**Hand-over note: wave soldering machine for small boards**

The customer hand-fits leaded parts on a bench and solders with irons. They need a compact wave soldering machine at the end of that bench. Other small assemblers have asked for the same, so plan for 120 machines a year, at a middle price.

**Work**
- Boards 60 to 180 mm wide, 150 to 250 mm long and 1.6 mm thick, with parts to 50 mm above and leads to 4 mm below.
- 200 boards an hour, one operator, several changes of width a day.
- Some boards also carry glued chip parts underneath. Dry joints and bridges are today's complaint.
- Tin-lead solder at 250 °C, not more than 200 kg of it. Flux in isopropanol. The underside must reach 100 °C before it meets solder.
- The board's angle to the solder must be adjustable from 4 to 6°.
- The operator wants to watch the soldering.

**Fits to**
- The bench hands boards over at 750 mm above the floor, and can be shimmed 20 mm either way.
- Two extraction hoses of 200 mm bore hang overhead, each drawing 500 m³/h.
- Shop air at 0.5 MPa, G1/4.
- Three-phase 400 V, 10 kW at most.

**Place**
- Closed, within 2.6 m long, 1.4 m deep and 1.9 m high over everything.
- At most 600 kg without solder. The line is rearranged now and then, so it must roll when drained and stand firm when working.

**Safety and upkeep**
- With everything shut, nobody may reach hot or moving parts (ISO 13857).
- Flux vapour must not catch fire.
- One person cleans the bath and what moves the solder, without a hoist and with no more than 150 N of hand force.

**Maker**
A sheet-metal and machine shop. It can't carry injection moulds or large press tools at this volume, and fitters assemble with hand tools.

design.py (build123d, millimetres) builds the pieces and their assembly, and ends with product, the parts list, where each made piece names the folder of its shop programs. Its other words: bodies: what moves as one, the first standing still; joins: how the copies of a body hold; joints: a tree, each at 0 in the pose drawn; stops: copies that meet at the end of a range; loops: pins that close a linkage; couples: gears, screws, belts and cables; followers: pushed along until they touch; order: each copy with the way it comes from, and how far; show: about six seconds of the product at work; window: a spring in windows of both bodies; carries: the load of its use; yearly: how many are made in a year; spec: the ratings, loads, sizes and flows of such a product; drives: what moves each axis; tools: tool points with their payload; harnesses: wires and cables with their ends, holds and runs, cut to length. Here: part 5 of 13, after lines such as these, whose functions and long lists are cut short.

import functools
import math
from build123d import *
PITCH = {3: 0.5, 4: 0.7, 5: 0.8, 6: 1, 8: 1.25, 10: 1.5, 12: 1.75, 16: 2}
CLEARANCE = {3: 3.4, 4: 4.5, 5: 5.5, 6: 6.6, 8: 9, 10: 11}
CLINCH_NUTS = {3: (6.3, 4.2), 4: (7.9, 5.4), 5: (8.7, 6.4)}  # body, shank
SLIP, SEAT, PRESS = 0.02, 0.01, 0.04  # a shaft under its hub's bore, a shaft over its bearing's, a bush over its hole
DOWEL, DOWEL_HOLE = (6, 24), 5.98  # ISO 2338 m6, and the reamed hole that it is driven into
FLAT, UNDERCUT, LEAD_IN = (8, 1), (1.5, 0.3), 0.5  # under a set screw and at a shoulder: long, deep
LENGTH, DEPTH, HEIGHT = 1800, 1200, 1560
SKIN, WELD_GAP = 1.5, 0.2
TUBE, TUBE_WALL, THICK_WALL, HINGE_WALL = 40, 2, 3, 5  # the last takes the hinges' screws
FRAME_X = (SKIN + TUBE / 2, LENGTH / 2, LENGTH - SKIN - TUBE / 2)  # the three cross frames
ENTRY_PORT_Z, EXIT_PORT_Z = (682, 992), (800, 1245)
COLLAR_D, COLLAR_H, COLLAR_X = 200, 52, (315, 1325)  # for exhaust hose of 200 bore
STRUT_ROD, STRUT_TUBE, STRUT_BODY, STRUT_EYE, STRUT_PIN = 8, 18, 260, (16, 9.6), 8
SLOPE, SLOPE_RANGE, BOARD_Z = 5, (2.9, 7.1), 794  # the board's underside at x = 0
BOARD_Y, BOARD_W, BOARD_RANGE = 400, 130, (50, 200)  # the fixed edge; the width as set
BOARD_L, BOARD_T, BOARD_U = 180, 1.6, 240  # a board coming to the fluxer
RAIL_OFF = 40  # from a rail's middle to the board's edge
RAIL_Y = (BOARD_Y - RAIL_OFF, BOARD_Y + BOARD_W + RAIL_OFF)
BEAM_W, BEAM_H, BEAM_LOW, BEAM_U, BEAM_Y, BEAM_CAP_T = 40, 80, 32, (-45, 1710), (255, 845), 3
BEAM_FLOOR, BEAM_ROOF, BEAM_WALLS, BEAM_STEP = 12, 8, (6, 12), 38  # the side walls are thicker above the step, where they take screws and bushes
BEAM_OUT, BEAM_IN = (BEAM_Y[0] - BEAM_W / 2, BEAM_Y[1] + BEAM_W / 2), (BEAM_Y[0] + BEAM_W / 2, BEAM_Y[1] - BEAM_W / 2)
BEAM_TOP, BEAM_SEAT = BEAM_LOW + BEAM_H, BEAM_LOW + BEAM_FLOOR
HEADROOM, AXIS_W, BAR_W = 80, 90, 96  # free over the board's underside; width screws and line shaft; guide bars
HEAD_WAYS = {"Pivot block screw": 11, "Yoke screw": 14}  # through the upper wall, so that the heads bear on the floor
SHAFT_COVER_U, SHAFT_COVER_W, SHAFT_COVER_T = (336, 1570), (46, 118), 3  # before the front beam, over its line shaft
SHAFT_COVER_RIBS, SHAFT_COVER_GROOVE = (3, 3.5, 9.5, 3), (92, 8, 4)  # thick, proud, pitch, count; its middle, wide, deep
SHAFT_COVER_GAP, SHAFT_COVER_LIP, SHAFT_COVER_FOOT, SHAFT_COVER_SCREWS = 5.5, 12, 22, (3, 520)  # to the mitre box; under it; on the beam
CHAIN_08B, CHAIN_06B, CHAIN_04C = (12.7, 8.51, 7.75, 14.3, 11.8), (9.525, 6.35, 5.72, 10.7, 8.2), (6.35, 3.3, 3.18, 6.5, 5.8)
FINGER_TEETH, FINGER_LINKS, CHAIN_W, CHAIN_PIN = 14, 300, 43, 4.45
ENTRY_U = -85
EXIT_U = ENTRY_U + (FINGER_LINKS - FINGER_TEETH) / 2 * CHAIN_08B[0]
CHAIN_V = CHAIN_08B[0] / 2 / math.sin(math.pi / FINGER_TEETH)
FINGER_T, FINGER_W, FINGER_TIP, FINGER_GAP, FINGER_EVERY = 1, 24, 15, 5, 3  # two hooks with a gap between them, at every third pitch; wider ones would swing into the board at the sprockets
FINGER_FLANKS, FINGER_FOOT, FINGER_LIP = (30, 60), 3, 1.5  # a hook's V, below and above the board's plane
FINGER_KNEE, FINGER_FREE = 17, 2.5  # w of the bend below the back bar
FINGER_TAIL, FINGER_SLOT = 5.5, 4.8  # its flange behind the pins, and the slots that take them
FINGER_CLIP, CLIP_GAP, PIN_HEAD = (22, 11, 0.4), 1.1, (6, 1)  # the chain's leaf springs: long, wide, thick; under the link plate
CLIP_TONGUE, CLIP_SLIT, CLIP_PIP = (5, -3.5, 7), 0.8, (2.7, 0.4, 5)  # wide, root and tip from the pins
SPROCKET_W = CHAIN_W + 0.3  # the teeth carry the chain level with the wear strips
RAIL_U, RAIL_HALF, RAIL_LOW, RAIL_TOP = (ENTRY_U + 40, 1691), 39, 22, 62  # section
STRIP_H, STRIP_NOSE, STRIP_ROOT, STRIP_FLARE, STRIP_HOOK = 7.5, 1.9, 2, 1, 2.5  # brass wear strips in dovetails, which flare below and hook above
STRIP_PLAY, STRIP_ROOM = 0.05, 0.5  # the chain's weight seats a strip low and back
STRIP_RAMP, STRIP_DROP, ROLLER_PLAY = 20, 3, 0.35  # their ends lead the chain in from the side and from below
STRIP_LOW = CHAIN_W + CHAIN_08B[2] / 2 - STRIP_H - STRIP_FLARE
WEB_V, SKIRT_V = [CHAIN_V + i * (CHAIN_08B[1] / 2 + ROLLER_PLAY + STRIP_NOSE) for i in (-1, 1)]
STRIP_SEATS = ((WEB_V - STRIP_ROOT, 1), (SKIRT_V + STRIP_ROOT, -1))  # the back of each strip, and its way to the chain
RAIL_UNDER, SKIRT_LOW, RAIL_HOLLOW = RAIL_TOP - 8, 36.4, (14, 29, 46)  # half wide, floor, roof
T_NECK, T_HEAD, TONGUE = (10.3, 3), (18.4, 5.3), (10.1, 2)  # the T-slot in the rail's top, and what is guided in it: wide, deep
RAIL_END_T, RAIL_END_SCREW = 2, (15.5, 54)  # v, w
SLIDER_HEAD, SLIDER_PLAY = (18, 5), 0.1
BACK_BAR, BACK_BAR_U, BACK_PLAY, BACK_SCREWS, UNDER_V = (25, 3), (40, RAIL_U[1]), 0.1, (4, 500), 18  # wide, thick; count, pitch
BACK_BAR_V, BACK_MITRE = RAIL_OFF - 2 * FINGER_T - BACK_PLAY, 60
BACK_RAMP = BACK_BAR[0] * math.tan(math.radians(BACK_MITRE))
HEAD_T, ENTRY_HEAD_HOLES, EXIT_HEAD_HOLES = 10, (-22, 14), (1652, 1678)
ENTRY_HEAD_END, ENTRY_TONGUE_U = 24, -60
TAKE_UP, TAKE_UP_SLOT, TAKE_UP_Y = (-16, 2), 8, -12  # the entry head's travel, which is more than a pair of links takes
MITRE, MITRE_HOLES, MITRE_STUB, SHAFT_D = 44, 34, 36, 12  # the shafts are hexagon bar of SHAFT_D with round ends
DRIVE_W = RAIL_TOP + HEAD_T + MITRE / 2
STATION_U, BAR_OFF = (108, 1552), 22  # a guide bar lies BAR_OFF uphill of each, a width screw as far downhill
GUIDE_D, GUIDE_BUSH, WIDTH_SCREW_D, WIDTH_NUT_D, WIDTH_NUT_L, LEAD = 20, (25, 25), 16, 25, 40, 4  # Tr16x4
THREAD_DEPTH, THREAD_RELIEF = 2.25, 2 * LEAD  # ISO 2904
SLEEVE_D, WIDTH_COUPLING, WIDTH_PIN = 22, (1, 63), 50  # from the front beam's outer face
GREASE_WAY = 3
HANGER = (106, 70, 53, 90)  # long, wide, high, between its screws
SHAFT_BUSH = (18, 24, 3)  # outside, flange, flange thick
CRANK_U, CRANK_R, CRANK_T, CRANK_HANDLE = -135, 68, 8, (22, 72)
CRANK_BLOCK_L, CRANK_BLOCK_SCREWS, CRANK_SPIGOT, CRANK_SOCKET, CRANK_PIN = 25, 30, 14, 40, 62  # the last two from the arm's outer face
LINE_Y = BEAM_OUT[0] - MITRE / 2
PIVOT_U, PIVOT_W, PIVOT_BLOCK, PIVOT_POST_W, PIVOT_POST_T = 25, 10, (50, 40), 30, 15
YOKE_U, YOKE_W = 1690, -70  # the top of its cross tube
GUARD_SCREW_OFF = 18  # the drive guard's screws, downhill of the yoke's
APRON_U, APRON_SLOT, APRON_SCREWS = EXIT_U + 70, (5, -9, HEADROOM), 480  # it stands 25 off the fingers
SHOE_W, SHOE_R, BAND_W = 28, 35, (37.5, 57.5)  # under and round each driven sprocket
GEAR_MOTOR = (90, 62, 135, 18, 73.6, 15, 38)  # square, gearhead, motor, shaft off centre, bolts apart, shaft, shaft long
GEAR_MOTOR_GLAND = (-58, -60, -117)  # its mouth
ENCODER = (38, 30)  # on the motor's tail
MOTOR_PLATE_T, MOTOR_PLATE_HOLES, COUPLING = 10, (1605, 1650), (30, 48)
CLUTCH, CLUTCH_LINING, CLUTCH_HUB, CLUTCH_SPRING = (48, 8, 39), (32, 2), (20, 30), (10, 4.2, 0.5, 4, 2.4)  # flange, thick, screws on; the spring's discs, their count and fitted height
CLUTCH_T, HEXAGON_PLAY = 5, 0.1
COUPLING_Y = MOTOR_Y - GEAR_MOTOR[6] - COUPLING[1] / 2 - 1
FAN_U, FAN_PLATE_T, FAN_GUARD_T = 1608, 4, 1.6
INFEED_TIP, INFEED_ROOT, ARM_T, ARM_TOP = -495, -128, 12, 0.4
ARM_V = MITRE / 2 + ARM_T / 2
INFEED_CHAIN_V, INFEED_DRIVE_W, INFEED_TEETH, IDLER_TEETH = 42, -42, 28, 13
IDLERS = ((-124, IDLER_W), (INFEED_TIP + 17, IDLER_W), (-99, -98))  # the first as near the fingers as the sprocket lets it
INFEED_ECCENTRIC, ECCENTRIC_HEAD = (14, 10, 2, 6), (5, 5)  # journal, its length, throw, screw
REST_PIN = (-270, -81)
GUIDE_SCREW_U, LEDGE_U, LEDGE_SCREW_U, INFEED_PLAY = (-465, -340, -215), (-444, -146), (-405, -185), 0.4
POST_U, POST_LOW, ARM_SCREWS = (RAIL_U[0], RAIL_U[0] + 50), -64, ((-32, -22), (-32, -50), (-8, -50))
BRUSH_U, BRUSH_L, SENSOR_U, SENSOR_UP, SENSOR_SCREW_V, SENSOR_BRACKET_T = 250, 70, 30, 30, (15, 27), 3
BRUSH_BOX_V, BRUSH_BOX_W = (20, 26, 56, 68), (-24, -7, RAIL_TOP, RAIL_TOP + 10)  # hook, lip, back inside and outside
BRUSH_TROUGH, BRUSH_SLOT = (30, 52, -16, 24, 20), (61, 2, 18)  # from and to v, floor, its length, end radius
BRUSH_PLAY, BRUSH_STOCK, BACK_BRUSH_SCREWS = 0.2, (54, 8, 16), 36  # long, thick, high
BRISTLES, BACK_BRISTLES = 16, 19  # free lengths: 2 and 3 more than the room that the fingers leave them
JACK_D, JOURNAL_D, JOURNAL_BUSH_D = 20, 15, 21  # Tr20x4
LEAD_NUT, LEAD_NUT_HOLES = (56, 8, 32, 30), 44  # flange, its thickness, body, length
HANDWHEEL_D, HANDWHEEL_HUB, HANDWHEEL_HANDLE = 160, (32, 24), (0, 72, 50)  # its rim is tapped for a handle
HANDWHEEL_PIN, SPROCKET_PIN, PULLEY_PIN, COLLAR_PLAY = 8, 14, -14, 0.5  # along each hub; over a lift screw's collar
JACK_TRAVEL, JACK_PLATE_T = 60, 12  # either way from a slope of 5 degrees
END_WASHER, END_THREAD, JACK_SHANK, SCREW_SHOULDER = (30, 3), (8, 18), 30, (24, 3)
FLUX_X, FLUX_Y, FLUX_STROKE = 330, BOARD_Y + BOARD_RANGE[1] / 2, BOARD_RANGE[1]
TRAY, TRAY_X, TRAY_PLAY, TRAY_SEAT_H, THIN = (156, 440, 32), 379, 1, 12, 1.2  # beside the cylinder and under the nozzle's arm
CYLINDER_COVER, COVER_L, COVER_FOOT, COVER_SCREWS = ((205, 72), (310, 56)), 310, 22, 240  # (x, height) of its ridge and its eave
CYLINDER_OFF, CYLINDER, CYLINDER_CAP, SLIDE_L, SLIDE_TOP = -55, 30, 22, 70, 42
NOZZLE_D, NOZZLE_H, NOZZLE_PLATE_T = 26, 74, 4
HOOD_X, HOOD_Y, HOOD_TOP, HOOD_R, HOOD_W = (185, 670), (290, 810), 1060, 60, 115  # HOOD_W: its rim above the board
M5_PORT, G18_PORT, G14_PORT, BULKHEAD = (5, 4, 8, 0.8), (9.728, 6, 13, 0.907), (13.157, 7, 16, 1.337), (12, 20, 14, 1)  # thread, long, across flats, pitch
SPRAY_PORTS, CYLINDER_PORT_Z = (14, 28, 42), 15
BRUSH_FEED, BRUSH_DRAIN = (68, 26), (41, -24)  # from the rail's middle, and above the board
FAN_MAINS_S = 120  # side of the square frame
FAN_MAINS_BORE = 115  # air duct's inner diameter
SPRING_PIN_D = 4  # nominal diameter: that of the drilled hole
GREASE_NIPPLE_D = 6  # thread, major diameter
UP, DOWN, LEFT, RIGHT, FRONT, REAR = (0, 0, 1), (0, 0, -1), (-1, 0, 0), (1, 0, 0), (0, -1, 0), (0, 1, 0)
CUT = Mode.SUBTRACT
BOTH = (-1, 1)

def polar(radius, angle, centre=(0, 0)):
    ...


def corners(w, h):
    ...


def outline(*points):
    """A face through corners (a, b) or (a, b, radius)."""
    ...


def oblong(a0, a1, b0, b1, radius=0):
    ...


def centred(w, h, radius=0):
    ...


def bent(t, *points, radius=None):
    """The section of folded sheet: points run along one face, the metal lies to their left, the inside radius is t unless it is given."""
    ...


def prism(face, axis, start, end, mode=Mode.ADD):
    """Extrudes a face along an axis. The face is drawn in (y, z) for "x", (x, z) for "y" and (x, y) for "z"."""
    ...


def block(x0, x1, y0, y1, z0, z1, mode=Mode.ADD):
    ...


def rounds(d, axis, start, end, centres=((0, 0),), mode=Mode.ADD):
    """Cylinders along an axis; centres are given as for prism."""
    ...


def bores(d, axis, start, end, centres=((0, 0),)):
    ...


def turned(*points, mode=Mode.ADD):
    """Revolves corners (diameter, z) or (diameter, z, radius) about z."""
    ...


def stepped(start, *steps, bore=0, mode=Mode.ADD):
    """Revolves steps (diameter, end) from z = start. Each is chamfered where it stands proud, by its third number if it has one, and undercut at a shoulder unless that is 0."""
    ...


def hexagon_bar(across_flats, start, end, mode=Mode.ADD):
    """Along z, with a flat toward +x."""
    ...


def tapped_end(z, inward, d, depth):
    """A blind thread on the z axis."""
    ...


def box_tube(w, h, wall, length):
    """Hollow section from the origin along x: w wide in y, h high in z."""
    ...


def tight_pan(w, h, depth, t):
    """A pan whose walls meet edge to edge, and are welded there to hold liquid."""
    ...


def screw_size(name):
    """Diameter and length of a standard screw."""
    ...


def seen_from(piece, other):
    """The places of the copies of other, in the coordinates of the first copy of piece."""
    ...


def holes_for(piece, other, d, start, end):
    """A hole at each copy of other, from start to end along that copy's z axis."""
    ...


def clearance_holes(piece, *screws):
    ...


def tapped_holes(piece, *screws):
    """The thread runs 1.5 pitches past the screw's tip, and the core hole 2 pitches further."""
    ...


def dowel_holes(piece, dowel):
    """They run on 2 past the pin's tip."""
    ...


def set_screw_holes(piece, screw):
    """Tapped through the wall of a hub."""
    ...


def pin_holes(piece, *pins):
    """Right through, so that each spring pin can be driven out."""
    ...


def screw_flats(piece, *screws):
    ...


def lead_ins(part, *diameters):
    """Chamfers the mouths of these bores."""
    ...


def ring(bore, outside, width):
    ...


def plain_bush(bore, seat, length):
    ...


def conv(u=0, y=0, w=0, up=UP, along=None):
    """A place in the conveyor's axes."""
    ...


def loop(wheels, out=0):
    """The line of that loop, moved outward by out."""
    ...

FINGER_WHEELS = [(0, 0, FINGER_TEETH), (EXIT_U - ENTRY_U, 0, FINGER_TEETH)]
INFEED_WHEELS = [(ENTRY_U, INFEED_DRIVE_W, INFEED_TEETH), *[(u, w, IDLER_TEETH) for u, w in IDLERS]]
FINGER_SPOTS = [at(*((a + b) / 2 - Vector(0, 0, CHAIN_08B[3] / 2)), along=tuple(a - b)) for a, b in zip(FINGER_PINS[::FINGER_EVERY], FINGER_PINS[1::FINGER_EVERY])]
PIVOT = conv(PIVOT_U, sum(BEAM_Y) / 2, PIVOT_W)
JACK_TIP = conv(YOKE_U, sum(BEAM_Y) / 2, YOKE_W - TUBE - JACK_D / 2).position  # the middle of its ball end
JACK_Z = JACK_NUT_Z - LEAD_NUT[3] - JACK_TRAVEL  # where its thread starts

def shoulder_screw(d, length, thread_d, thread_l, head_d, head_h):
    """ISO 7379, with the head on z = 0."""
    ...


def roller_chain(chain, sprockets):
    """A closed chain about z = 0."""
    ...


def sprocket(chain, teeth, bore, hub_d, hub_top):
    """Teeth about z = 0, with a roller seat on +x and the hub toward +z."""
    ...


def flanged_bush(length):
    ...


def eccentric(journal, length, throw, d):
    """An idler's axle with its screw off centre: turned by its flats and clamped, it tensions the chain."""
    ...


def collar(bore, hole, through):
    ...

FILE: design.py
# ---- Pieces: conveyor frame ----
def beam_section(name, *top_screws):
    lower, upper = [BEAM_W / 2 - wall for wall in BEAM_WALLS]
    hollow = [(lower, BEAM_FLOOR), (lower, BEAM_STEP), (upper, BEAM_STEP), (upper, BEAM_H - BEAM_ROOF)]
    prism(oblong(-BEAM_W / 2, BEAM_W / 2, 0, BEAM_H, 2), "x", *BEAM_U)
    prism(outline(*[(i * y, z, 1) for i in BOTH for y, z in hollow[::i]]), "x", *BEAM_U, CUT)
    for screw, d in HEAD_WAYS.items():
        holes_for(name, screw, d, 0, BEAM_H)
    dowel_holes(name, "Pivot block dowel")
    clearance_holes(name, "Guide bar screw", *HEAD_WAYS)
    tapped_holes(name, "Strap screw", "Shield screw")
    for screw in top_screws:
        holes_for(name, screw, screw_size(screw)[0], -2 * BEAM_ROOF, 0)


def make_front_beam():
    with BuildPart() as beam:
        beam_section("Front beam", "Drive guard screw", "Shaft cover screw")
        holes_for("Front beam", "Width coupling", SLEEVE_D + 2, 0, BEAM_W)
        tapped_holes("Front beam", "Mitre screw", "Crank block screw")
    return beam.part


def make_rear_beam():
    with BuildPart() as beam:
        beam_section("Rear beam", "Drive guard screw", "Clip screw")
        holes_for("Rear beam", "Width screw bush", SHAFT_BUSH[0], -BEAM_W, 0)
        tapped_holes("Rear beam", "Motor plate screw")
        dowel_holes("Rear beam", "Motor plate dowel")
    return beam.part


def make_beam_cap():
    """Welded over the beam's end in the entry opening, and ground flush."""
    with BuildPart() as cap:
        prism(centred(BEAM_W, BEAM_H, 2), "z", 0, BEAM_CAP_T)
    return cap.part


def make_shaft_cover():
    """A ribbed section that hangs from the front beam, and keeps hands and flux off the line shaft and its mitre box."""
    (low, top), t, half = SHAFT_COVER_W, SHAFT_COVER_T, (SHAFT_COVER_U[1] - SHAFT_COVER_U[0]) / 2
    (thick, proud, pitch, ribs), (middle, wide, deep), foot = SHAFT_COVER_RIBS, SHAFT_COVER_GROOVE, SHAFT_COVER_FOOT / 2
    back = LINE_Y - MITRE / 2 - SHAFT_COVER_GAP - BEAM_Y[0]
    face, lip, under, over = back - t, back - t + SHAFT_COVER_LIP, middle - wide / 2, middle + wide / 2
    ribbed = [corner for k in range(ribs) for w in [top - k * pitch]
              for corner in ((face, w, 0.5), (face - proud, w, 1), (face - proud, w - thick, 1), (face, w - thick, 0.5))][1:-1]
    with BuildPart() as cover:
        prism(outline((foot, BEAM_TOP, 0.5), (foot, top, 1), *ribbed, (face + deep, over, 1), (face + deep, under, 1), (face, under, 0.5), (face, low, 2), (lip, low, 1), (lip, low + t, 1),
                      (back, low + t, 1), (back, under - t, 1), (back + deep, under - t, 1), (back + deep, over + t, 1), (back, over + t, 1), (back, top - t, 1),
                      (-foot, top - t, 1), (-foot, BEAM_TOP, 0.5)), "x", -half, half)
        clearance_holes("Shaft cover", "Shaft cover screw")
    return cover.part


def make_guide_bar():
    length = BEAM_IN[1] - BEAM_IN[0]
    with BuildPart() as bar:
        stepped(0, (GUIDE_D - 2 * SLIP, length, 1))  # before plating
        tapped_end(0, 1, *END_THREAD)
        tapped_end(length, -1, *END_THREAD)
        pin_holes("Guide bar", "Hanger pin", "Width stop pin")
    return bar.part


def make_pivot_block():
    length, high = PIVOT_BLOCK
    with BuildPart() as part:
        prism(outline((-length / 2, 0), (-length / 2, -high, 12), (length / 2, -high, 12), (length / 2, 0)), "y", -BEAM_W / 2, BEAM_W / 2)
        bores(10, "y", -BEAM_W, BEAM_W, [(0, PIVOT_W - BEAM_LOW)])
        tapped_holes("Pivot block", "Pivot block screw")
        dowel_holes("Pivot block", "Pivot block dowel")
    return part.part


def make_pivot_post():
    z = PIVOT.position.Z - ENTRY_PORT_Z[0]
    with BuildPart() as post:
        prism(centred(PIVOT_POST_W, PIVOT_POST_T), "z", 0, round(z + 16))
        bores(12.2, "y", -PIVOT_POST_T, PIVOT_POST_T, [(0, z)])
    return post.part


def make_pivot_pin():
    return shoulder_screw(12, PIVOT_POST_T + 1, 10, 16, 18, 9)


def make_yoke_tube():
    with BuildPart() as tube:
        box_tube(TUBE, TUBE, THICK_WALL, BEAM_OUT[1] - BEAM_OUT[0] + 10)
        tapped_holes("Yoke tube", "Apron screw")
    return tube.part


def make_yoke_leg():
    with BuildPart() as leg:
        block(-10, 10, -BEAM_W / 2, BEAM_W / 2, 0, BEAM_LOW - YOKE_W)
        tapped_holes("Yoke leg", "Yoke screw")
    return leg.part


def make_fan_plate():
    with BuildPart() as plate:
        prism(oblong(-FAN_MAINS_S / 2, YOKE_U - FAN_U + 8, -FAN_MAINS_S / 2, FAN_MAINS_S / 2, 4), "z", 0, FAN_PLATE_T)
        for y in range(-50, 51, 10):  # the inlet's slots keep fingers out
            half = round(math.sqrt((FAN_MAINS_BORE / 2 - 1) ** 2 - y**2))
            prism(oblong(-half, half, y - 3.5, y + 3.5, 2), "z", 0, FAN_PLATE_T, CUT)
        tapped_holes("Fan plate", "Fan screw")
    return plate.part


# ---- Pieces: width adjustment ----
def hanger(name, bar_bore, screw_bore):
    length, wide, high, _ = HANGER
    block(-length / 2, length / 2, -wide / 2, wide / 2, 0, high)
    bores(bar_bore, "y", -wide, wide, [(BAR_OFF, BAR_W - RAIL_TOP)])
    bores(screw_bore, "y", -wide, wide, [(-BAR_OFF, AXIS_W - RAIL_TOP)])
    clearance_holes(name, "Slider screw")
    holes_for(name, "Slider dowel", DOWEL_HOLE, 0, DOWEL[1] + 2)


def make_fixed_hanger():
    with BuildPart() as part:
        hanger("Fixed hanger", GUIDE_D, WIDTH_SCREW_D + 2)
        lead_ins(part, GUIDE_D)
        pin_holes("Fixed hanger", "Hanger pin")
    return part.part


def make_sliding_hanger():
    with BuildPart() as part:
        hanger("Sliding hanger", GUIDE_BUSH[0], WIDTH_NUT_D)
        lead_ins(part, GUIDE_BUSH[0], WIDTH_NUT_D)
        holes_for("Sliding hanger", "Grease nipple", GREASE_NIPPLE_D, AXIS_W - RAIL_TOP - HANGER[2], 0)
    return part.part


def make_guide_bush():
    return plain_bush(GUIDE_D, *GUIDE_BUSH)


def make_width_nut():
    with BuildPart() as nut:
        stepped(0, (WIDTH_NUT_D + 2 * PRESS, WIDTH_NUT_L), bore=WIDTH_SCREW_D)
        bores(GREASE_WAY, "x", 0, WIDTH_NUT_D, [(0, WIDTH_NUT_L / 2)])
    return nut.part


WIDTH_THREAD = (WIDTH_COUPLING[1] + THREAD_RELIEF, BEAM_IN[1] - BEAM_OUT[0] - SHAFT_BUSH[2] - THREAD_RELIEF)


def make_width_screw():
    (start, end), root = WIDTH_THREAD, WIDTH_SCREW_D - 2 * THREAD_DEPTH
    with BuildPart() as screw:
        stepped(MITRE_STUB, (SHAFT_D - SLIP, WIDTH_COUPLING[1]), (root, start, 0), (WIDTH_SCREW_D, end, THREAD_DEPTH), (root, end + THREAD_RELIEF, 0), (SHAFT_D - SLIP, end + 28))
        bores(SPRING_PIN_D, "x", -SHAFT_D, SHAFT_D, [(0, WIDTH_PIN)])
    return screw.part


def make_width_coupling():
    with BuildPart() as sleeve:
        stepped(WIDTH_COUPLING[0], (SLEEVE_D, WIDTH_COUPLING[1]), bore=SHAFT_D)
        bores(SPRING_PIN_D, "x", -SLEEVE_D, SLEEVE_D, [(0, WIDTH_PIN)])
        set_screw_holes("Width coupling", "Width set screw")
    return sleeve.part


def make_flange_bush():
    return flanged_bush(17)


def hexagon_shaft(start, shoulder, end, round_first):
    """Hexagon bar with one round end."""
    sizes = [(SHAFT_D - SLIP, LEAD_IN), (SHAFT_D + 4, 2.2)][::1 if round_first else -1]
    hexagon_bar(SHAFT_D, start, end)
    stepped(start, *[(d, z, lead) for (d, lead), z in zip(sizes, (shoulder, end))], mode=Mode.INTERSECT)


def make_line_shaft():
    with BuildPart() as bar:
        hexagon_shaft(CRANK_U + CRANK_SOCKET + 4, BEAM_U[0] + 17, STATION_U[1] - BAR_OFF + MITRE / 2 + 4, True)
        bores(SPRING_PIN_D, "x", -SHAFT_D, SHAFT_D, [(0, CRANK_U + CRANK_PIN)])
    return bar.part


def make_crank_block():
    with BuildPart() as part:
        prism(outline((-16, -MITRE / 2, 2), (MITRE / 2, -MITRE / 2), (MITRE / 2, MITRE / 2), (-16, MITRE / 2, 2)), "x", 0, CRANK_BLOCK_L)
        bores(SHAFT_BUSH[0], "x", 0, CRANK_BLOCK_L)
        lead_ins(part, SHAFT_BUSH[0])
        clearance_holes("Crank block", "Crank block screw")
    return part.part


def make_crank_hub():
    end = BEAM_U[0] - SHAFT_BUSH[2] - CRANK_U - 0.2
    with BuildPart() as hub:
        stepped(0, (CRANK_SPIGOT - 0.1, CRANK_T), (SLEEVE_D, end))
        turned((0, end), (SHAFT_D + 2 * LEAD_IN, end), (SHAFT_D, end - LEAD_IN), (SHAFT_D, CRANK_SOCKET), (SHAFT_D - 0.2, CRANK_SOCKET - 1), (0, CRANK_SOCKET - 3.1), mode=CUT)
        bores(SPRING_PIN_D, "x", -SLEEVE_D, SLEEVE_D, [(0, CRANK_PIN)])
    return hub.part


def make_crank_arm():
    with BuildPart() as arm:
        prism(Face(loop([(0, 0, 14), (CRANK_R, 0, 9)])), "z", 0, CRANK_T)
        bores(CRANK_SPIGOT, "z", 0, CRANK_T)
        bores(8, "z", 0, CRANK_T, [(CRANK_R, 0)])
    return arm.part


def make_crank_handle():
    d, length = CRANK_HANDLE
    with BuildPart() as handle:
        turned((0, -CRANK_T), (8, -CRANK_T), (8, 0), (15, 0), (15, 10), (d + 1, length, 7), (0, length))
    return handle.part


# ---- Pieces: chain rails and their drive ----
def strip_corners(back=0, toward=1, low=0, play=0, room=0):
    """The section of a wear strip, or with play and room of its groove, from the lower corner of its back."""
    under, over, nose = STRIP_FLARE - play, STRIP_FLARE + STRIP_H + room, STRIP_ROOT + STRIP_NOSE
    points = [(-play, -1.5 * play), (STRIP_ROOT, under), (nose, under), (nose, over), (STRIP_ROOT, over), (-play, over + STRIP_HOOK)]
    return [(back + toward * v, low + w) for v, w in points]


def make_chain_rail():
    """Each run of the chain hangs by both edges of its upper plates on two wear strips, one in the web and one in the skirt, which guide its rollers."""
    (neck, lip), (head, deep), (hollow, floor, roof) = T_NECK, T_HEAD, RAIL_HOLLOW
    half = [(neck / 2, RAIL_LOW + TONGUE[1] + 0.5), (neck / 2, RAIL_LOW), (WEB_V, RAIL_LOW, 1), (WEB_V, RAIL_UNDER, 1), (SKIRT_V, RAIL_UNDER, 1), (SKIRT_V, SKIRT_LOW, 0.5),
            (RAIL_HALF, SKIRT_LOW, 1), (RAIL_HALF, RAIL_TOP, 2), (neck / 2, RAIL_TOP), (neck / 2, RAIL_TOP - lip), (head / 2, RAIL_TOP - lip), (head / 2, RAIL_TOP - lip - deep)]
    with BuildPart() as rail:
        prism(outline(*half, *[(-v, *rest) for v, *rest in half[::-1]]), "x", *RAIL_U)
        prism(oblong(-hollow, hollow, floor, roof, 2), "x", *RAIL_U, CUT)
        for i in BOTH:
            for v, toward in STRIP_SEATS:
                prism(outline(*strip_corners(i * v, i * toward, STRIP_LOW, STRIP_PLAY, STRIP_ROOM)), "x", *RAIL_U, CUT)
        with BuildSketch(Plane.XY.offset(RAIL_LOW)), Locations(*[(u + sum(TAKE_UP) / 2, 0) for u in ENTRY_HEAD_HOLES]):
            SlotCenterToCenter(TAKE_UP[1] - TAKE_UP[0], TAKE_UP_SLOT)
        extrude(amount=RAIL_TOP - RAIL_LOW, mode=CUT)
        tapped_holes("Chain rail", "Hanger screw", "Exit head screw", "Sensor bracket screw", "Rail end screw", "Front gap screw")
        for dowel in ("Exit head dowel", "Hanger dowel"):
            dowel_holes("Chain rail", dowel)
        bores(4, "z", RAIL_UNDER, RAIL_TOP, [(BRUSH_U + u, v) for u, v in corners(44, 56)])  # for a brush box on either side
        for screw in ("Back bar screw", "Back brush screw"):  # likewise
            d, spots = screw_size(screw)[0], [(place.position.X, i * UNDER_V) for place in seen_from("Chain rail", screw) if abs(place.position.Y) < RAIL_HALF for i in BOTH]
            bores(d, "z", RAIL_LOW, RAIL_LOW + 8.5, spots)
            bores(d - PITCH[d], "z", RAIL_LOW, RAIL_LOW + 10, spots)
    return rail.part


def make_wear_strip():
    """Slides into the rail from its end, and is renewed the same way."""
    half, top = (RAIL_U[1] - RAIL_U[0]) / 2, STRIP_FLARE + STRIP_H - STRIP_DROP
    run, rise = polar(20, STRIP_RAMP)
    with BuildPart() as strip:
        prism(outline(*strip_corners()), "x", -half, half)
        for i in BOTH:
            for axis, edge in (("y", top), ("z", STRIP_ROOT)):
                prism(outline((i * half, edge), (i * half, edge + rise), (i * (half - run), edge + rise)), axis, 0, 2 * STRIP_H, CUT)
    return strip.part


def rail_end_plate(low, radius):
    half = [(WEB_V - 0.8, low, radius), (WEB_V - 0.8, RAIL_UNDER, 1), (SKIRT_V + 0.5, RAIL_UNDER, 1), (SKIRT_V + 0.5, SKIRT_LOW, 1), (RAIL_HALF, SKIRT_LOW, 1), (RAIL_HALF, RAIL_TOP - 2.5, 2)]
    prism(outline(*half, *[(-v, w, r) for v, w, r in half[::-1]]), "x", 0, RAIL_END_T)


def make_rail_end():
    """Shuts the wear strips in, and lets the chain and the tongues pass."""
    with BuildPart() as plate:
        rail_end_plate(RAIL_LOW + 4, 1)
        clearance_holes("Rail end", "Rail end screw")
    return plate.part


def make_rail_shoe():
    """The rail's end plate at the exit. Its foot fills the loop of the fingers under the driven sprocket, so that nothing reaches the nip from below."""
    t, toe = RAIL_END_T, EXIT_U + SHOE_R - RAIL_U[1]
    with BuildPart() as shoe:
        rail_end_plate(SKIRT_LOW, 0)
        prism(bent(t, (0, SKIRT_LOW), (0, SHOE_W), (4 * t, SHOE_W)), "y", 0.8 - WEB_V, WEB_V - 0.8)
        prism(outline((4 * t, -SHOE_R, 5), (toe, -SHOE_R, SHOE_R), (toe, SHOE_R, SHOE_R), (4 * t, SHOE_R, 5)), "z", SHOE_W, SHOE_W + t)
        clearance_holes("Rail shoe", "Rail end screw")
    return shoe.part


def make_sprocket_band():
    """Carries the rail's skirts on round the driven sprocket and its chain."""
    r, inner, start = RAIL_HALF, RAIL_HALF - SKIN, RAIL_U[1] + RAIL_END_T - EXIT_U
    with BuildPart() as band:
        prism(outline((start, -r), (r, -r, r), (r, r, r), (start, r), (start, inner), (inner, inner, inner), (inner, -inner, inner), (start, -inner)), "z", *BAND_W)
    return band.part


def make_back_bar():
    """Lies behind the fingers that carry the board, so that their hooks can't swing away from it."""
    (wide, t), half = BACK_BAR, (BACK_BAR_U[1] - BACK_BAR_U[0]) / 2
    with BuildPart() as bar:
        prism(outline((-half, BACK_BAR_V - wide), (half, BACK_BAR_V - wide), (half - BACK_RAMP, BACK_BAR_V), (BACK_RAMP - half, BACK_BAR_V)), "z", -t, 0)
        clearance_holes("Back bar", "Back bar screw")
    return bar.part


def make_rail_slider():
    """Its neck is drawn tight against the hanger and is higher than the T-slot's lips, so the rail hangs free to grow."""
    (wide, thick), neck, half = SLIDER_HEAD, T_NECK[1] + SLIDER_PLAY, HANGER[0] / 2
    with BuildPart() as slider:
        block(-half, half, -wide / 2, wide / 2, -neck - thick, -neck)
        block(-half, half, -TONGUE[0] / 2, TONGUE[0] / 2, -neck, 0)
        holes_for("Rail slider", "Slider screw", screw_size("Slider screw")[0], -2 * HANGER[2], 0)
        dowel_holes("Rail slider", "Slider dowel")
    return slider.part


def finger_clip():
    """Two long pins, riveted over a leaf of spring stainless. A tongue is slit free between them, level with the leaf, and its pip catches in the finger."""
    (wide, root, tip), (hole, catch, pip) = CLIP_TONGUE, CLIP_PIP
    pins, leaf = [(i * CHAIN_08B[0] / 2, 0) for i in BOTH], -CLIP_GAP - FINGER_CLIP[2]
    with BuildPart() as clip:
        prism(centred(*FINGER_CLIP[:2]), "z", leaf, -CLIP_GAP)
        block(-wide / 2 - CLIP_SLIT, wide / 2 + CLIP_SLIT, root, tip, leaf, 0, CUT)
        block(-wide / 2, wide / 2, root, tip, leaf, -CLIP_GAP)
        with Locations((0, pip, -CLIP_GAP)):  # its flank rises 1 in 2
            Cone(hole / 2 + 2 * (CLIP_GAP - FINGER_T), hole / 2 - 2 * catch, CLIP_GAP - FINGER_T + catch, align=(Align.CENTER, Align.CENTER, Align.MIN))
        rounds(CHAIN_PIN, "z", leaf, 0, pins)
        rounds(PIN_HEAD[0], "z", leaf - PIN_HEAD[1], leaf, pins)
    return clip.part


def hook_line():
    """The corners (v, w) of a finger's face: its tip, the root of the V that holds the board's edge, its lip and its knee."""
    fall, rise = [math.tan(math.radians(angle)) for angle in FINGER_FLANKS]
    deep = BOARD_T / (fall + rise)
    return [(RAIL_OFF + FINGER_FOOT, -FINGER_FOOT * fall), (RAIL_OFF - deep, deep * fall), (RAIL_OFF + FINGER_LIP, BOARD_T + FINGER_LIP * rise), (RAIL_OFF - FINGER_T, FINGER_KNEE)]


def make_finger_chain():
    clip = finger_clip()
    with BuildPart() as chain:
        roller_chain(CHAIN_08B, FINGER_WHEELS)
        with Locations(*FINGER_SPOTS):
            add(clip)
    return chain.part


def make_finger():
    """Pushed sideways over two long pins, between the link plate and its leaf spring, and pulled off to be changed. Its two V hooks spring against the board's edge."""
    t, top = FINGER_T, CHAIN_W - CHAIN_08B[3] / 2
    line = [(v - CHAIN_V, w - top) for v, w in hook_line()]
    (_, foot), _, (lip_y, lip_z), (face, knee) = line
    wide, tip, slot, lean = FINGER_W / 2, FINGER_TIP / 2, FINGER_SLOT / 2, Vector(0, lip_y - face, lip_z - knee).normalized()
    side = [(wide, 0), (wide, knee - 1), (tip, knee - 8), (tip, foot - 2 * t)]
    with BuildPart() as finger:
        prism(bent(t, *line, (face, 0), (-FINGER_TAIL, 0)), "x", -wide, wide)
        prism(outline(*[(-x, z) for x, z in side], *side[::-1]), "y", -10, 20, Mode.INTERSECT)
        ends = finger.edges().filter_by(lambda edge: abs(edge.length - t) < 1e-6).group_by(Axis.Y)
        chamfer(ends[0] + ends[-1], 1)
        with BuildSketch(Plane((0, face, knee), x_dir=lean, z_dir=lean.cross(Vector(RIGHT)))), Locations((14, 0)):
            SlotOverall(20, FINGER_GAP)
        extrude(amount=6, both=True, mode=CUT)
        for x in (-CHAIN_08B[0] / 2, CHAIN_08B[0] / 2):
            prism(outline((x - slot, -FINGER_TAIL), (x + slot, -FINGER_TAIL), (x + slot, CHAIN_PIN / 2, slot), (x - slot, CHAIN_PIN / 2, slot)), "z", -t, 0, CUT)
        bores(CLIP_PIP[0], "z", -t, 0, [(0, CLIP_PIP[2])])
    return finger.part


def make_finger_sprocket():
    with BuildPart() as wheel:
        sprocket(CHAIN_08B, FINGER_TEETH, SHAFT_D, 32, 18)
        bores(6, "x", 0, 16, [(0, 12)])
    return wheel.part


def make_entry_head():
    """To tension the chain, the take-up screw bears on the hanger and pushes it down the slope, with the post and the infeed; its tongue keeps them in line."""
    end = ENTRY_HEAD_END - ENTRY_U
    with BuildPart() as head:
        prism(outline((-26, -25, 24), (end, -25, 2), (end, 25, 2), (-26, 25, 24)), "z", 0, HEAD_T)
        Hole(SHAFT_BUSH[0] / 2)
        chamfer(head.faces().sort_by(Axis.Z)[-1].inner_wires()[0].edges(), LEAD_IN)
        block(ENTRY_TONGUE_U - ENTRY_U, end, -TONGUE[0] / 2, TONGUE[0] / 2, -TONGUE[1], 0)
        clearance_holes("Entry head", "Entry head screw")
        tapped_holes("Entry head", "Take-up screw")
    return head.part


def make_entry_bush():
    return flanged_bush(9)


def make_entry_shaft():
    with BuildPart() as bar:
        hexagon_shaft(INFEED_DRIVE_W - MITRE / 2 - 4, SPROCKET_W - 4, RAIL_TOP + HEAD_T + 16, False)
        screw_flats("Entry shaft", "Sprocket set screw")
    return bar.part


def make_entry_collar():
    return collar(SHAFT_D, screw_size("Entry collar screw")[0], False)


def make_exit_head():
    """Carries the mitre box, and covers the driven sprocket and its chain from above."""
    start, r = EXIT_HEAD_HOLES[0] - 12 - EXIT_U, RAIL_HALF
    with BuildPart() as head:
        prism(outline((start, -r, 3), (r, -r, r - 1), (r, r, r - 1), (start, r, 3)), "z", 0, HEAD_T)
        Hole(SHAFT_D / 2 + 1)
        clearance_holes("Exit head", "Exit head screw")
        dowel_holes("Exit head", "Exit head dowel")
        bores(4, "z", 0, HEAD_T, corners(MITRE_HOLES, MITRE_HOLES))
    return head.part


def make_mitre_case():
    """It sits on z = 0 with its output along +z; the hollow shaft runs through it along x. A turn about +x gives a turn about -z."""
    with BuildPart() as case:
        prism(centred(MITRE, MITRE, 2), "z", -MITRE, 0)
        bores(20.1, "x", -MITRE, MITRE, [(0, -MITRE / 2)])
        bores(23.1, "x", 13.9, 18.1, [(0, -MITRE / 2)])
        bores(SHAFT_D + 0.1, "z", -MITRE / 2, 0)
        bores(17.1, "z", -8.1, -3.9)
        bores(CLEARANCE[4], "z", -MITRE, 0, corners(MITRE_HOLES, MITRE_HOLES))
    return case.part


def make_mitre_sleeve():
    with BuildPart() as sleeve:
        rounds(20, "z", -MITRE / 2 - 1, MITRE / 2 + 1)
        rounds(23, "z", 14, 18)
        hexagon_bar(SHAFT_D + HEXAGON_PLAY, -MITRE, MITRE, CUT)
    return sleeve.part


def make_mitre_output():
    with BuildPart() as stub:
        turned((0, -11.5), (SHAFT_D, -11.5), (SHAFT_D, -8), (17, -8), (17, -4), (SHAFT_D - SLIP, -4), (SHAFT_D - SLIP, MITRE_STUB - 0.5), (SHAFT_D - 1, MITRE_STUB), (0, MITRE_STUB))
        block(SHAFT_D / 2 - FLAT[1], SHAFT_D, -SHAFT_D, SHAFT_D, 12, MITRE_STUB - 3, CUT)
    return stub.part


def make_drive_shaft():
    """Its round end is piloted in the coupling."""
    with BuildPart() as bar:
        hexagon_shaft(RAIL_Y[0] - MITRE / 2 - 4 - COUPLING_Y, 0, COUPLING[1] / 2 - 2, False)
    return bar.part


def make_drive_coupling():
    (d, length), (flange, thick, _), seat = COUPLING, CLUTCH, GEAR_MOTOR[5]
    with BuildPart() as sleeve:
        stepped(0, (flange, thick), (d, length), bore=SHAFT_D)
        turned((0, length / 2 - 3.7), (seat - 0.25, length / 2 - 1), (seat, length / 2), (seat, length - LEAD_IN), (seat + 2 * LEAD_IN, length), (0, length), mode=CUT)
        set_screw_holes("Drive coupling", "Coupling set screw")
        tapped_holes("Drive coupling", "Clutch screw")
    return sleeve.part


def make_clutch_hub():
    d, length = CLUTCH_HUB
    with BuildPart() as hub:
        stepped(-1.5, (d, 0, 0), (CLUTCH_LINING[0], CLUTCH_T), (d, length), bore=SHAFT_D + 0.3)
        hexagon_bar(SHAFT_D + HEXAGON_PLAY, -CLUTCH_T, length, CUT)
        set_screw_holes("Clutch hub", "Clutch set screw")
    return hub.part


def make_clutch_lining():
    return ring(CLUTCH_HUB[0] + 1, *CLUTCH_LINING)


def make_clutch_ring():
    with BuildPart() as part:
        add(ring(CLUTCH_HUB[0] + 1, CLUTCH[0], CLUTCH_T))
        clearance_holes("Clutch ring", "Clutch screw")
    return part.part


def make_clutch_spring():
    outside, bore, t, discs, high = CLUTCH_SPRING
    with BuildPart() as stack:
        for k in range(discs):
            (near, far), z = (bore, outside)[::1 if k % 2 else -1], k * high / discs
            land = math.copysign(0.6, far - near)
            turned((near, z), (near + land, z), (far, z + high / discs - t), (far, z + high / discs), (far - land, z + high / discs), (near, z + t))
    return stack.part


def make_motor_plate():
    square, off = GEAR_MOTOR[0], GEAR_MOTOR[3]
    with BuildPart() as plate:
        prism(outline((-140, -square / 2, 3), (square / 2 - off, -square / 2, 3), (square / 2 - off, square / 2, 3), (-square / 2 - off, square / 2, 3), (-140, BEAM_TOP - DRIVE_W, 3)), "y", 0, MOTOR_PLATE_T)
        bores(35, "y", 0, MOTOR_PLATE_T)
        clearance_holes("Motor plate", "Motor plate screw")
        dowel_holes("Motor plate", "Motor plate dowel")
        holes_for("Motor plate", "Conveyor motor screw", 6, -80, 0)
    return plate.part


def make_conveyor_motor():
    square, head, motor, off, bolts, d, _ = GEAR_MOTOR
    with BuildPart() as case:
        prism(oblong(-square / 2 - off, square / 2 - off, -square / 2, square / 2, 6), "z", -head, 0)
        rounds(square - 2, "z", -head - motor, -head, [(-off, 0)])
        fillet(case.edges().group_by(Axis.Z)[0], 8)
        prism(oblong(-off - 25, -off + 25, -square / 2 - 28, -30, 4), "z", -head - 85, -head - 25)  # terminal box
        rounds(16, "x", GEAR_MOTOR_GLAND[0], -off - 25, [GEAR_MOTOR_GLAND[1:]])
        rounds(34, "z", 0, 5)
        bores(d + 0.1, "z", -20.1, 5)
        bores(20.1, "z", -12.1, -5.9)
        bores(CLEARANCE[6], "z", -head, 0, [(x - off, y) for x, y in corners(bolts, bolts)])
    return case.part


def make_conveyor_encoder():
    (d, long), tail = ENCODER, -GEAR_MOTOR[1] - GEAR_MOTOR[2]
    with BuildPart() as encoder:
        rounds(d, "z", tail - long, tail, [(-GEAR_MOTOR[3], 0)])
        chamfer(encoder.edges().group_by(Axis.Z)[0], 2)
    return encoder.part


def make_conveyor_motor_shaft():
    d, length = GEAR_MOTOR[5:]
    with BuildPart() as shaft:
        rounds(d, "z", -20, length)
        rounds(20, "z", -12, -6)
        block(d / 2 - 1, d, -d, d, length - 25, length, CUT)
    return shaft.part


def make_drive_guard():
    """Lies over the drive shaft, and comes down to the yoke as an apron that shuts the exit but for a slot for the boards."""
    top, end, low, (beside, under, over) = DRIVE_W + MITRE / 2 + 9 - BEAM_TOP, APRON_U - YOKE_U, YOKE_W - 2 - BEAM_TOP, APRON_SLOT
    with BuildPart() as guard:
        prism(bent(SKIN, (-GUARD_SCREW_OFF - 10, 0), (14, 0), (14, top), (end, top), (end, low), (TUBE / 2, low), (TUBE / 2, low - 30)), "y", BEAM_OUT[0], BEAM_OUT[1] - 2)
        prism(oblong(BOARD_Y - beside, BOARD_Y + BOARD_RANGE[1] + beside, under - BEAM_TOP, over - BEAM_TOP, 4), "x", end, end + SKIN, CUT)
        clearance_holes("Drive guard", "Drive guard screw", "Apron screw")
    return guard.part


# ---- Pieces: infeed, finger brushes and board sensor ----
def make_infeed_arm():
    (tab_u, tab_w), (pin_u, pin_w) = IDLERS[2], REST_PIN
    with BuildPart() as arm:
        prism(outline((INFEED_TIP, ARM_TOP, 3), (INFEED_TIP, -20, 6), (INFEED_TIP + 12, -48, 4), (pin_u - 7, -72, 5), (pin_u - 7, pin_w - 7, 5), (pin_u + 7, pin_w - 7, 5), (pin_u + 7, -66, 5),
                      (tab_u - 21, -74, 5), (tab_u - 21, tab_w - 17, 4), (tab_u + 21, tab_w - 17, 4), (tab_u + 21, -68, 5), (POST_U[1], -68, 3), (POST_U[1], -6, 3),
                      (INFEED_ROOT, -6, 5), (INFEED_ROOT, ARM_TOP)), "y", -ARM_T / 2, ARM_T / 2)
        bores(SHAFT_D + 2, "y", -ARM_T, ARM_T, [(ENTRY_U, INFEED_DRIVE_W)])
        bores(4, "y", -ARM_T, ARM_T, [(ENTRY_U + u, INFEED_DRIVE_W + w) for u, w in corners(MITRE_HOLES, MITRE_HOLES)])
        bores(6, "y", -ARM_T, ARM_T, IDLERS[:2])
        for dowel in ("Chain rest pin", "Ledge dowel"):
            dowel_holes("Infeed arm", dowel)
        clearance_holes("Infeed arm", "Infeed arm screw", "Infeed ledge screw", "Tension screw")
        tapped_holes("Infeed arm", "Infeed guide screw")
    return arm.part


def make_infeed_guide():
    edge = RAIL_OFF - INFEED_PLAY - ARM_V
    with BuildPart() as guide:
        prism(outline((INFEED_TIP, -ARM_T / 2, 2), (INFEED_ROOT, -ARM_T / 2), (INFEED_ROOT, edge), (INFEED_TIP + 25, edge), (INFEED_TIP, edge - 5, 2)), "z", -3, 3)
        clearance_holes("Infeed guide", "Infeed guide screw")
    return guide.part


def make_infeed_ledge():
    with BuildPart() as ledge:
        prism(centred(ARM_T, 12), "x", *LEDGE_U)
        bores(4, "y", -ARM_T, ARM_T, [(u, 0) for u in LEDGE_SCREW_U])
        dowel_holes("Infeed ledge", "Ledge dowel")
    return ledge.part


def infeed_post_blank():
    long, foot = ENTRY_HEAD_END - POST_U[0], POST_LOW - RAIL_LOW
    with BuildPart() as blank:
        prism(outline((0, TONGUE[1]), (0, foot), (long - 12, foot), (long, -24), (long, TONGUE[1])), "y", -MITRE / 2, MITRE / 2)
    return blank.part


def make_infeed_post():
    """Its tongue runs in the groove under the rail."""
    with BuildPart() as post:
        add(infeed_post_blank())
        for i in BOTH:
            block(0, ENTRY_HEAD_END - POST_U[0], i * TONGUE[0] / 2, i * MITRE / 2, 0, TONGUE[1], CUT)
        tapped_holes("Infeed post", "Entry head screw")
        holes_for("Infeed post", "Infeed arm screw", 5, -ARM_T - MITRE, 0)
        for start in (-ARM_T - MITRE, -ARM_T - 16):  # tapped for an arm on either side
            holes_for("Infeed post", "Infeed arm screw", 6, start, start + 16)
    return post.part


def make_infeed_sprocket():
    with BuildPart() as wheel:
        sprocket(CHAIN_04C, INFEED_TEETH, SHAFT_D, 26, 14)
        bores(5, "x", 0, 13, [(0, 8)])
    return wheel.part


def infeed_idler(bore):
    with BuildPart() as idler:
        sprocket(CHAIN_04C, IDLER_TEETH, bore + 0.03, 18, INFEED_CHAIN_V - ARM_V - ARM_T / 2 - 0.2)
    return idler.part

def make_infeed_idler():
    return infeed_idler(STRUT_PIN)


def make_tension_idler():
    return infeed_idler(INFEED_ECCENTRIC[0])


def make_infeed_eccentric():
    return eccentric(*INFEED_ECCENTRIC)


def make_dowel_pin():
    with BuildPart() as pin:
        rounds(DOWEL[0], "z", 0, DOWEL[1])
    return pin.part


def make_infeed_chain():
    with BuildPart() as chain:
        roller_chain(CHAIN_04C, INFEED_WHEELS)
    return chain.part


def make_brush_box():
    """Hooks over the rail's outer edge and catches the cleaner under the returning fingers."""
    (hook, lip, back, outside), (foot, rim, under, top), (near, far, floor, flat, radius) = BRUSH_BOX_V, BRUSH_BOX_W, BRUSH_TROUGH
    with BuildPart() as box:
        prism(outline((hook, top), (hook, under), (back, under, 3), (back, rim, 3), (lip, rim), (lip, foot), (outside, foot), (outside, top)), "x", -BRUSH_L / 2, BRUSH_L / 2)
        prism(oblong(-flat / 2 - radius, flat / 2 + radius, floor, floor + 2 * radius, radius), "y", near, far, CUT)
        block(-BRUSH_L / 2, BRUSH_L / 2, back, BRUSH_SLOT[0], BRUSH_SLOT[1] - BRUSH_PLAY, BRUSH_SLOT[2] + BRUSH_PLAY, CUT)
        bores(M5_PORT[0], "y", back, outside, [(0, BRUSH_FEED[1])])
        bores(M5_PORT[0], "z", foot, floor, [(0, BRUSH_DRAIN[0])])
        clearance_holes("Brush box", "Brush box screw", "Brush screw")
    return box.part


def strip_brush(back, toward, low, bristles, finger):
    """A stock with its back at this v, and bristles that the finger's face bends down, so the cleaner runs along them to it."""
    long, thick, high = BRUSH_STOCK
    root = back + toward * thick
    droop = math.sqrt(bristles**2 - (finger - root) ** 2)
    prism(outline((back, low), (root, low), (finger, low - droop), (finger, low + high - droop), (root, low + high), (back, low + high)), "x", -long / 2, long / 2)


def make_brush():
    """Wipes the fingers' faces; their hooks run through its bristles, which wipe them above and below."""
    face, (tip, low) = RAIL_OFF - FINGER_T, hook_line()[0]
    with BuildPart() as brush:
        strip_brush(BRUSH_SLOT[0], -1, BRUSH_SLOT[1], BRISTLES, face)
        prism(bent(FINGER_T, *hook_line(), (face, RAIL_LOW)), "x", -BRUSH_L, BRUSH_L, CUT)
        prism(outline(*hook_line(), (face - FINGER_T, low - FINGER_T), (tip, low - FINGER_T)).moved(Pos(-FINGER_T / 2, 0)), "x", -BRUSH_L, BRUSH_L, CUT)
        bores(3, "y", BRUSH_SLOT[0] - BRUSH_STOCK[1], BRUSH_SLOT[0], [(0, sum(BRUSH_SLOT[1:]) / 2)])
    return brush.part


def make_back_brush():
    """Hangs under the rail, opposite the other, and wipes the fingers' backs."""
    with BuildPart() as brush:
        strip_brush(UNDER_V - BRUSH_STOCK[1] / 2, 1, RAIL_LOW - BRUSH_STOCK[2], BACK_BRISTLES, RAIL_OFF - 2 * FINGER_T)
        clearance_holes("Back brush", "Back brush screw")
    return brush.part


def make_sensor_bracket():
    t, near, high = SENSOR_BRACKET_T, SENSOR_SCREW_V[0] - 6, SENSOR_UP + 22
    with BuildPart() as bracket:
        prism(bent(t, (-t, high), (-t, 0), (23, 0)), "y", near, SENSOR_SCREW_V[1] + 6)
        block(-t, 0, near, RAIL_OFF + 36, 2 * t + 0.5, high)
        clearance_holes("Sensor bracket", "Sensor bracket screw")
        tapped_holes("Sensor bracket", "Sensor screw")
    return bracket.part


def make_board():
    with BuildPart() as board:
        prism(centred(BOARD_L, BOARD_W, 2), "z", 0, BOARD_T)
        rounds(13, "z", BOARD_T, 22, [(-60, 30), (-60, 10), (-40, 30)])
        with Locations((30, 0, BOARD_T + 2.5)), GridLocations(45, 30, 2, 3):
            Box(25, 8, 5)
    return board.part


# ---- Pieces: slope jack, lead nuts and handwheels ----
def make_jack_plate():
    with BuildPart() as plate:
        prism(oblong(-35, FRAME_X[2] + 5 - JACK_TIP.X, -50, 50, 6), "z", 0, JACK_PLATE_T)
        Hole(LEAD_NUT[2] / 2 + 0.25)
        tapped_holes("Jack plate", "Lead nut screw")
    return plate.part


JACK_THREAD = LEAD_NUT[3] + 2 * JACK_TRAVEL - THREAD_RELIEF


def make_jack_screw():
    """Its shank stops on the nut; the yoke lies on its ball end."""
    top = JACK_TIP.Z - JACK_Z + JACK_D / 2
    with BuildPart() as screw:
        stepped(-HANDWHEEL_HUB[1], (JOURNAL_D - SLIP, 0), (JACK_D, JACK_THREAD, 3), (JACK_D - 2 * THREAD_DEPTH, JACK_THREAD + THREAD_RELIEF, 0), (JACK_SHANK, top - 30, 1))
        turned((0, top - 30), (JACK_D, top - 30), (JACK_D, top, JACK_D / 2), (0, top))
        pin_holes("Jack screw", "Handwheel pin")
    return screw.part


def make_lead_nut():
    flange, thick, body, length = LEAD_NUT
    with BuildPart() as nut:
        stepped(0, (flange, thick), (body, length, 1), bore=JACK_D)
        with PolarLocations(LEAD_NUT_HOLES / 2, 3):
            Hole(CLEARANCE[5] / 2)
    return nut.part


def make_handwheel():
    hub, length = HANDWHEEL_HUB
    with BuildPart() as wheel:
        turned((JOURNAL_D, 0), (hub, 0), (hub, 16), (HANDWHEEL_D - 32, 36), (HANDWHEEL_D - 32, 32, 3), (HANDWHEEL_D, 32, 7), (HANDWHEEL_D, 50, 7), (HANDWHEEL_D - 32, 50, 5), (HANDWHEEL_D - 32, 43),
               (hub, length), (JOURNAL_D, length))
        bores(40, "z", 0, 50, [polar(HANDWHEEL_D / 4, 72 * k) for k in range(5)])
        bores(SPRING_PIN_D, "x", -hub / 2, hub / 2, [(0, HANDWHEEL_PIN)])
        bores(8, "z", HANDWHEEL_HANDLE[2] - 12, HANDWHEEL_HANDLE[2], [HANDWHEEL_HANDLE[:2]])
    return wheel.part


def make_end_washer():
    return ring(8.4, *END_WASHER)


# ---- Pieces: fluxer ----
def make_flux_tray():
    """Has no hole and no screw: it is drawn out toward the front to be emptied."""
    with BuildPart() as tray:
        tight_pan(*TRAY, THIN)
    return tray.part


def make_tray_seat():
    """Guides the tray at both sides and stops it at the rear."""
    half, end = TRAY[0] / 2 + TRAY_PLAY + SKIN, TRAY[1] / 2 + TRAY_PLAY + SKIN
    with BuildPart() as seat:
        prism(bent(SKIN, (-half, TRAY_SEAT_H), (-half, 0), (half, 0), (half, TRAY_SEAT_H)), "y", -TRAY[1] / 2, end - 2 * SKIN)
        prism(bent(SKIN, (0, 0), (end, 0), (end, TRAY_SEAT_H)), "x", 2 * SKIN - half, half - 2 * SKIN)
    return seat.part


def make_cylinder_cover():
    """Keeps the falling flux off the cylinder and its switches, and sheds it into the tray."""
    ridge, eave = CYLINDER_COVER
    with BuildPart() as cover:
        prism(bent(THIN, (ridge[0] - COVER_FOOT, 0), (ridge[0], 0), ridge, eave), "y", -COVER_L / 2, COVER_L / 2)
        clearance_holes("Cylinder cover", "Cylinder cover screw")
    return cover.part


def make_flux_cylinder():
    end = (FLUX_STROKE + SLIDE_L) / 2
    with BuildPart() as barrel:
        prism(oblong(-CYLINDER / 2, CYLINDER / 2, 0, CYLINDER, 1), "y", -end, end)
        for i in BOTH:
            block(i * (CYLINDER / 2 - 3), i * CYLINDER / 2, -end, end, 18, 24, CUT)  # the slide's ways
            block(-CYLINDER / 2, CYLINDER / 2, i * end, i * (end + CYLINDER_CAP), 0, SLIDE_TOP - 4)
            bores(5, "y", i * (end + CYLINDER_CAP - 7), i * (end + CYLINDER_CAP), [(0, CYLINDER_PORT_Z)])  # ports M5
        holes_for("Flux cylinder", "Reed switch", 3, -6, 0)
        holes_for("Flux cylinder", "Cylinder screw", 4, -SKIN - 10, 0)
    return barrel.part


def make_flux_slide():
    with BuildPart() as slide:
        prism(oblong(-CYLINDER / 2 - 5, CYLINDER / 2 + 5, 18.05, SLIDE_TOP, 1), "y", -SLIDE_L / 2, SLIDE_L / 2)
        block(-CYLINDER / 2 - 0.05, CYLINDER / 2 + 0.05, -SLIDE_L, SLIDE_L, 23.95, CYLINDER + 0.05, CUT)
        block(2.95 - CYLINDER / 2, CYLINDER / 2 - 2.95, -SLIDE_L, SLIDE_L, 0, 24, CUT)
        holes_for("Flux slide", "Nozzle plate screw", 4, -NOZZLE_PLATE_T - 8, 0)
    return slide.part


def make_nozzle_plate():
    with BuildPart() as plate:
        prism(outline((CYLINDER_OFF - 15, -25, 3), (16, -16, 10), (16, 16, 10), (CYLINDER_OFF - 15, 25, 3)), "z", 0, NOZZLE_PLATE_T)
        clearance_holes("Nozzle plate", "Nozzle plate screw", "Spray valve screw")
    return plate.part


def make_spray_valve():
    """Ports M5 toward +x, from below: needle air, flux, atomising air."""
    with BuildPart() as valve:
        prism(centred(NOZZLE_D, NOZZLE_D, 3), "z", 0, 52)
        turned((0, 52), (22, 52), (22, 64), (16, 64), (6, NOZZLE_H), (1, NOZZLE_H), (1, NOZZLE_H - 4), (0, NOZZLE_H - 4))
        bores(5, "x", NOZZLE_D / 2 - 6, NOZZLE_D / 2, [(0, z) for z in SPRAY_PORTS])
        holes_for("Spray valve", "Spray valve screw", 4, -NOZZLE_PLATE_T - 8, 0)
    return valve.part


def hood_corners():
    """The hood from the side, about the duct's foot: its rim follows the slope."""
    left, right = [(x - COLLAR_X[0], conv(w=HOOD_W).position.Z + x * math.tan(math.radians(SLOPE)) - HOOD_TOP) for x in HOOD_X]
    return [right, (right[0], 0, HOOD_R), (left[0], 0, 2 * THIN), left]


def make_hood_top():
    (x1, z1), _, _, (x0, z0) = hood_corners()
    with BuildPart() as hood:
        prism(outline(*hood_corners(), (x0 + THIN, z0), (x0 + THIN, -THIN, THIN), (x1 - THIN, -THIN, HOOD_R - THIN), (x1 - THIN, z1)), "y", HOOD_Y[0] + THIN - DEPTH / 2, HOOD_Y[1] - THIN - DEPTH / 2)
        bores(COLLAR_D - 2 * THIN, "z", -THIN, 0)
        holes_for("Hood top", "Hood nut", CLINCH_NUTS[5][1], -THIN, 0)
    return hood.part


def make_hood_side():
    with BuildPart() as side:
        prism(outline(*hood_corners()), "y", 0, THIN)
    return side.part
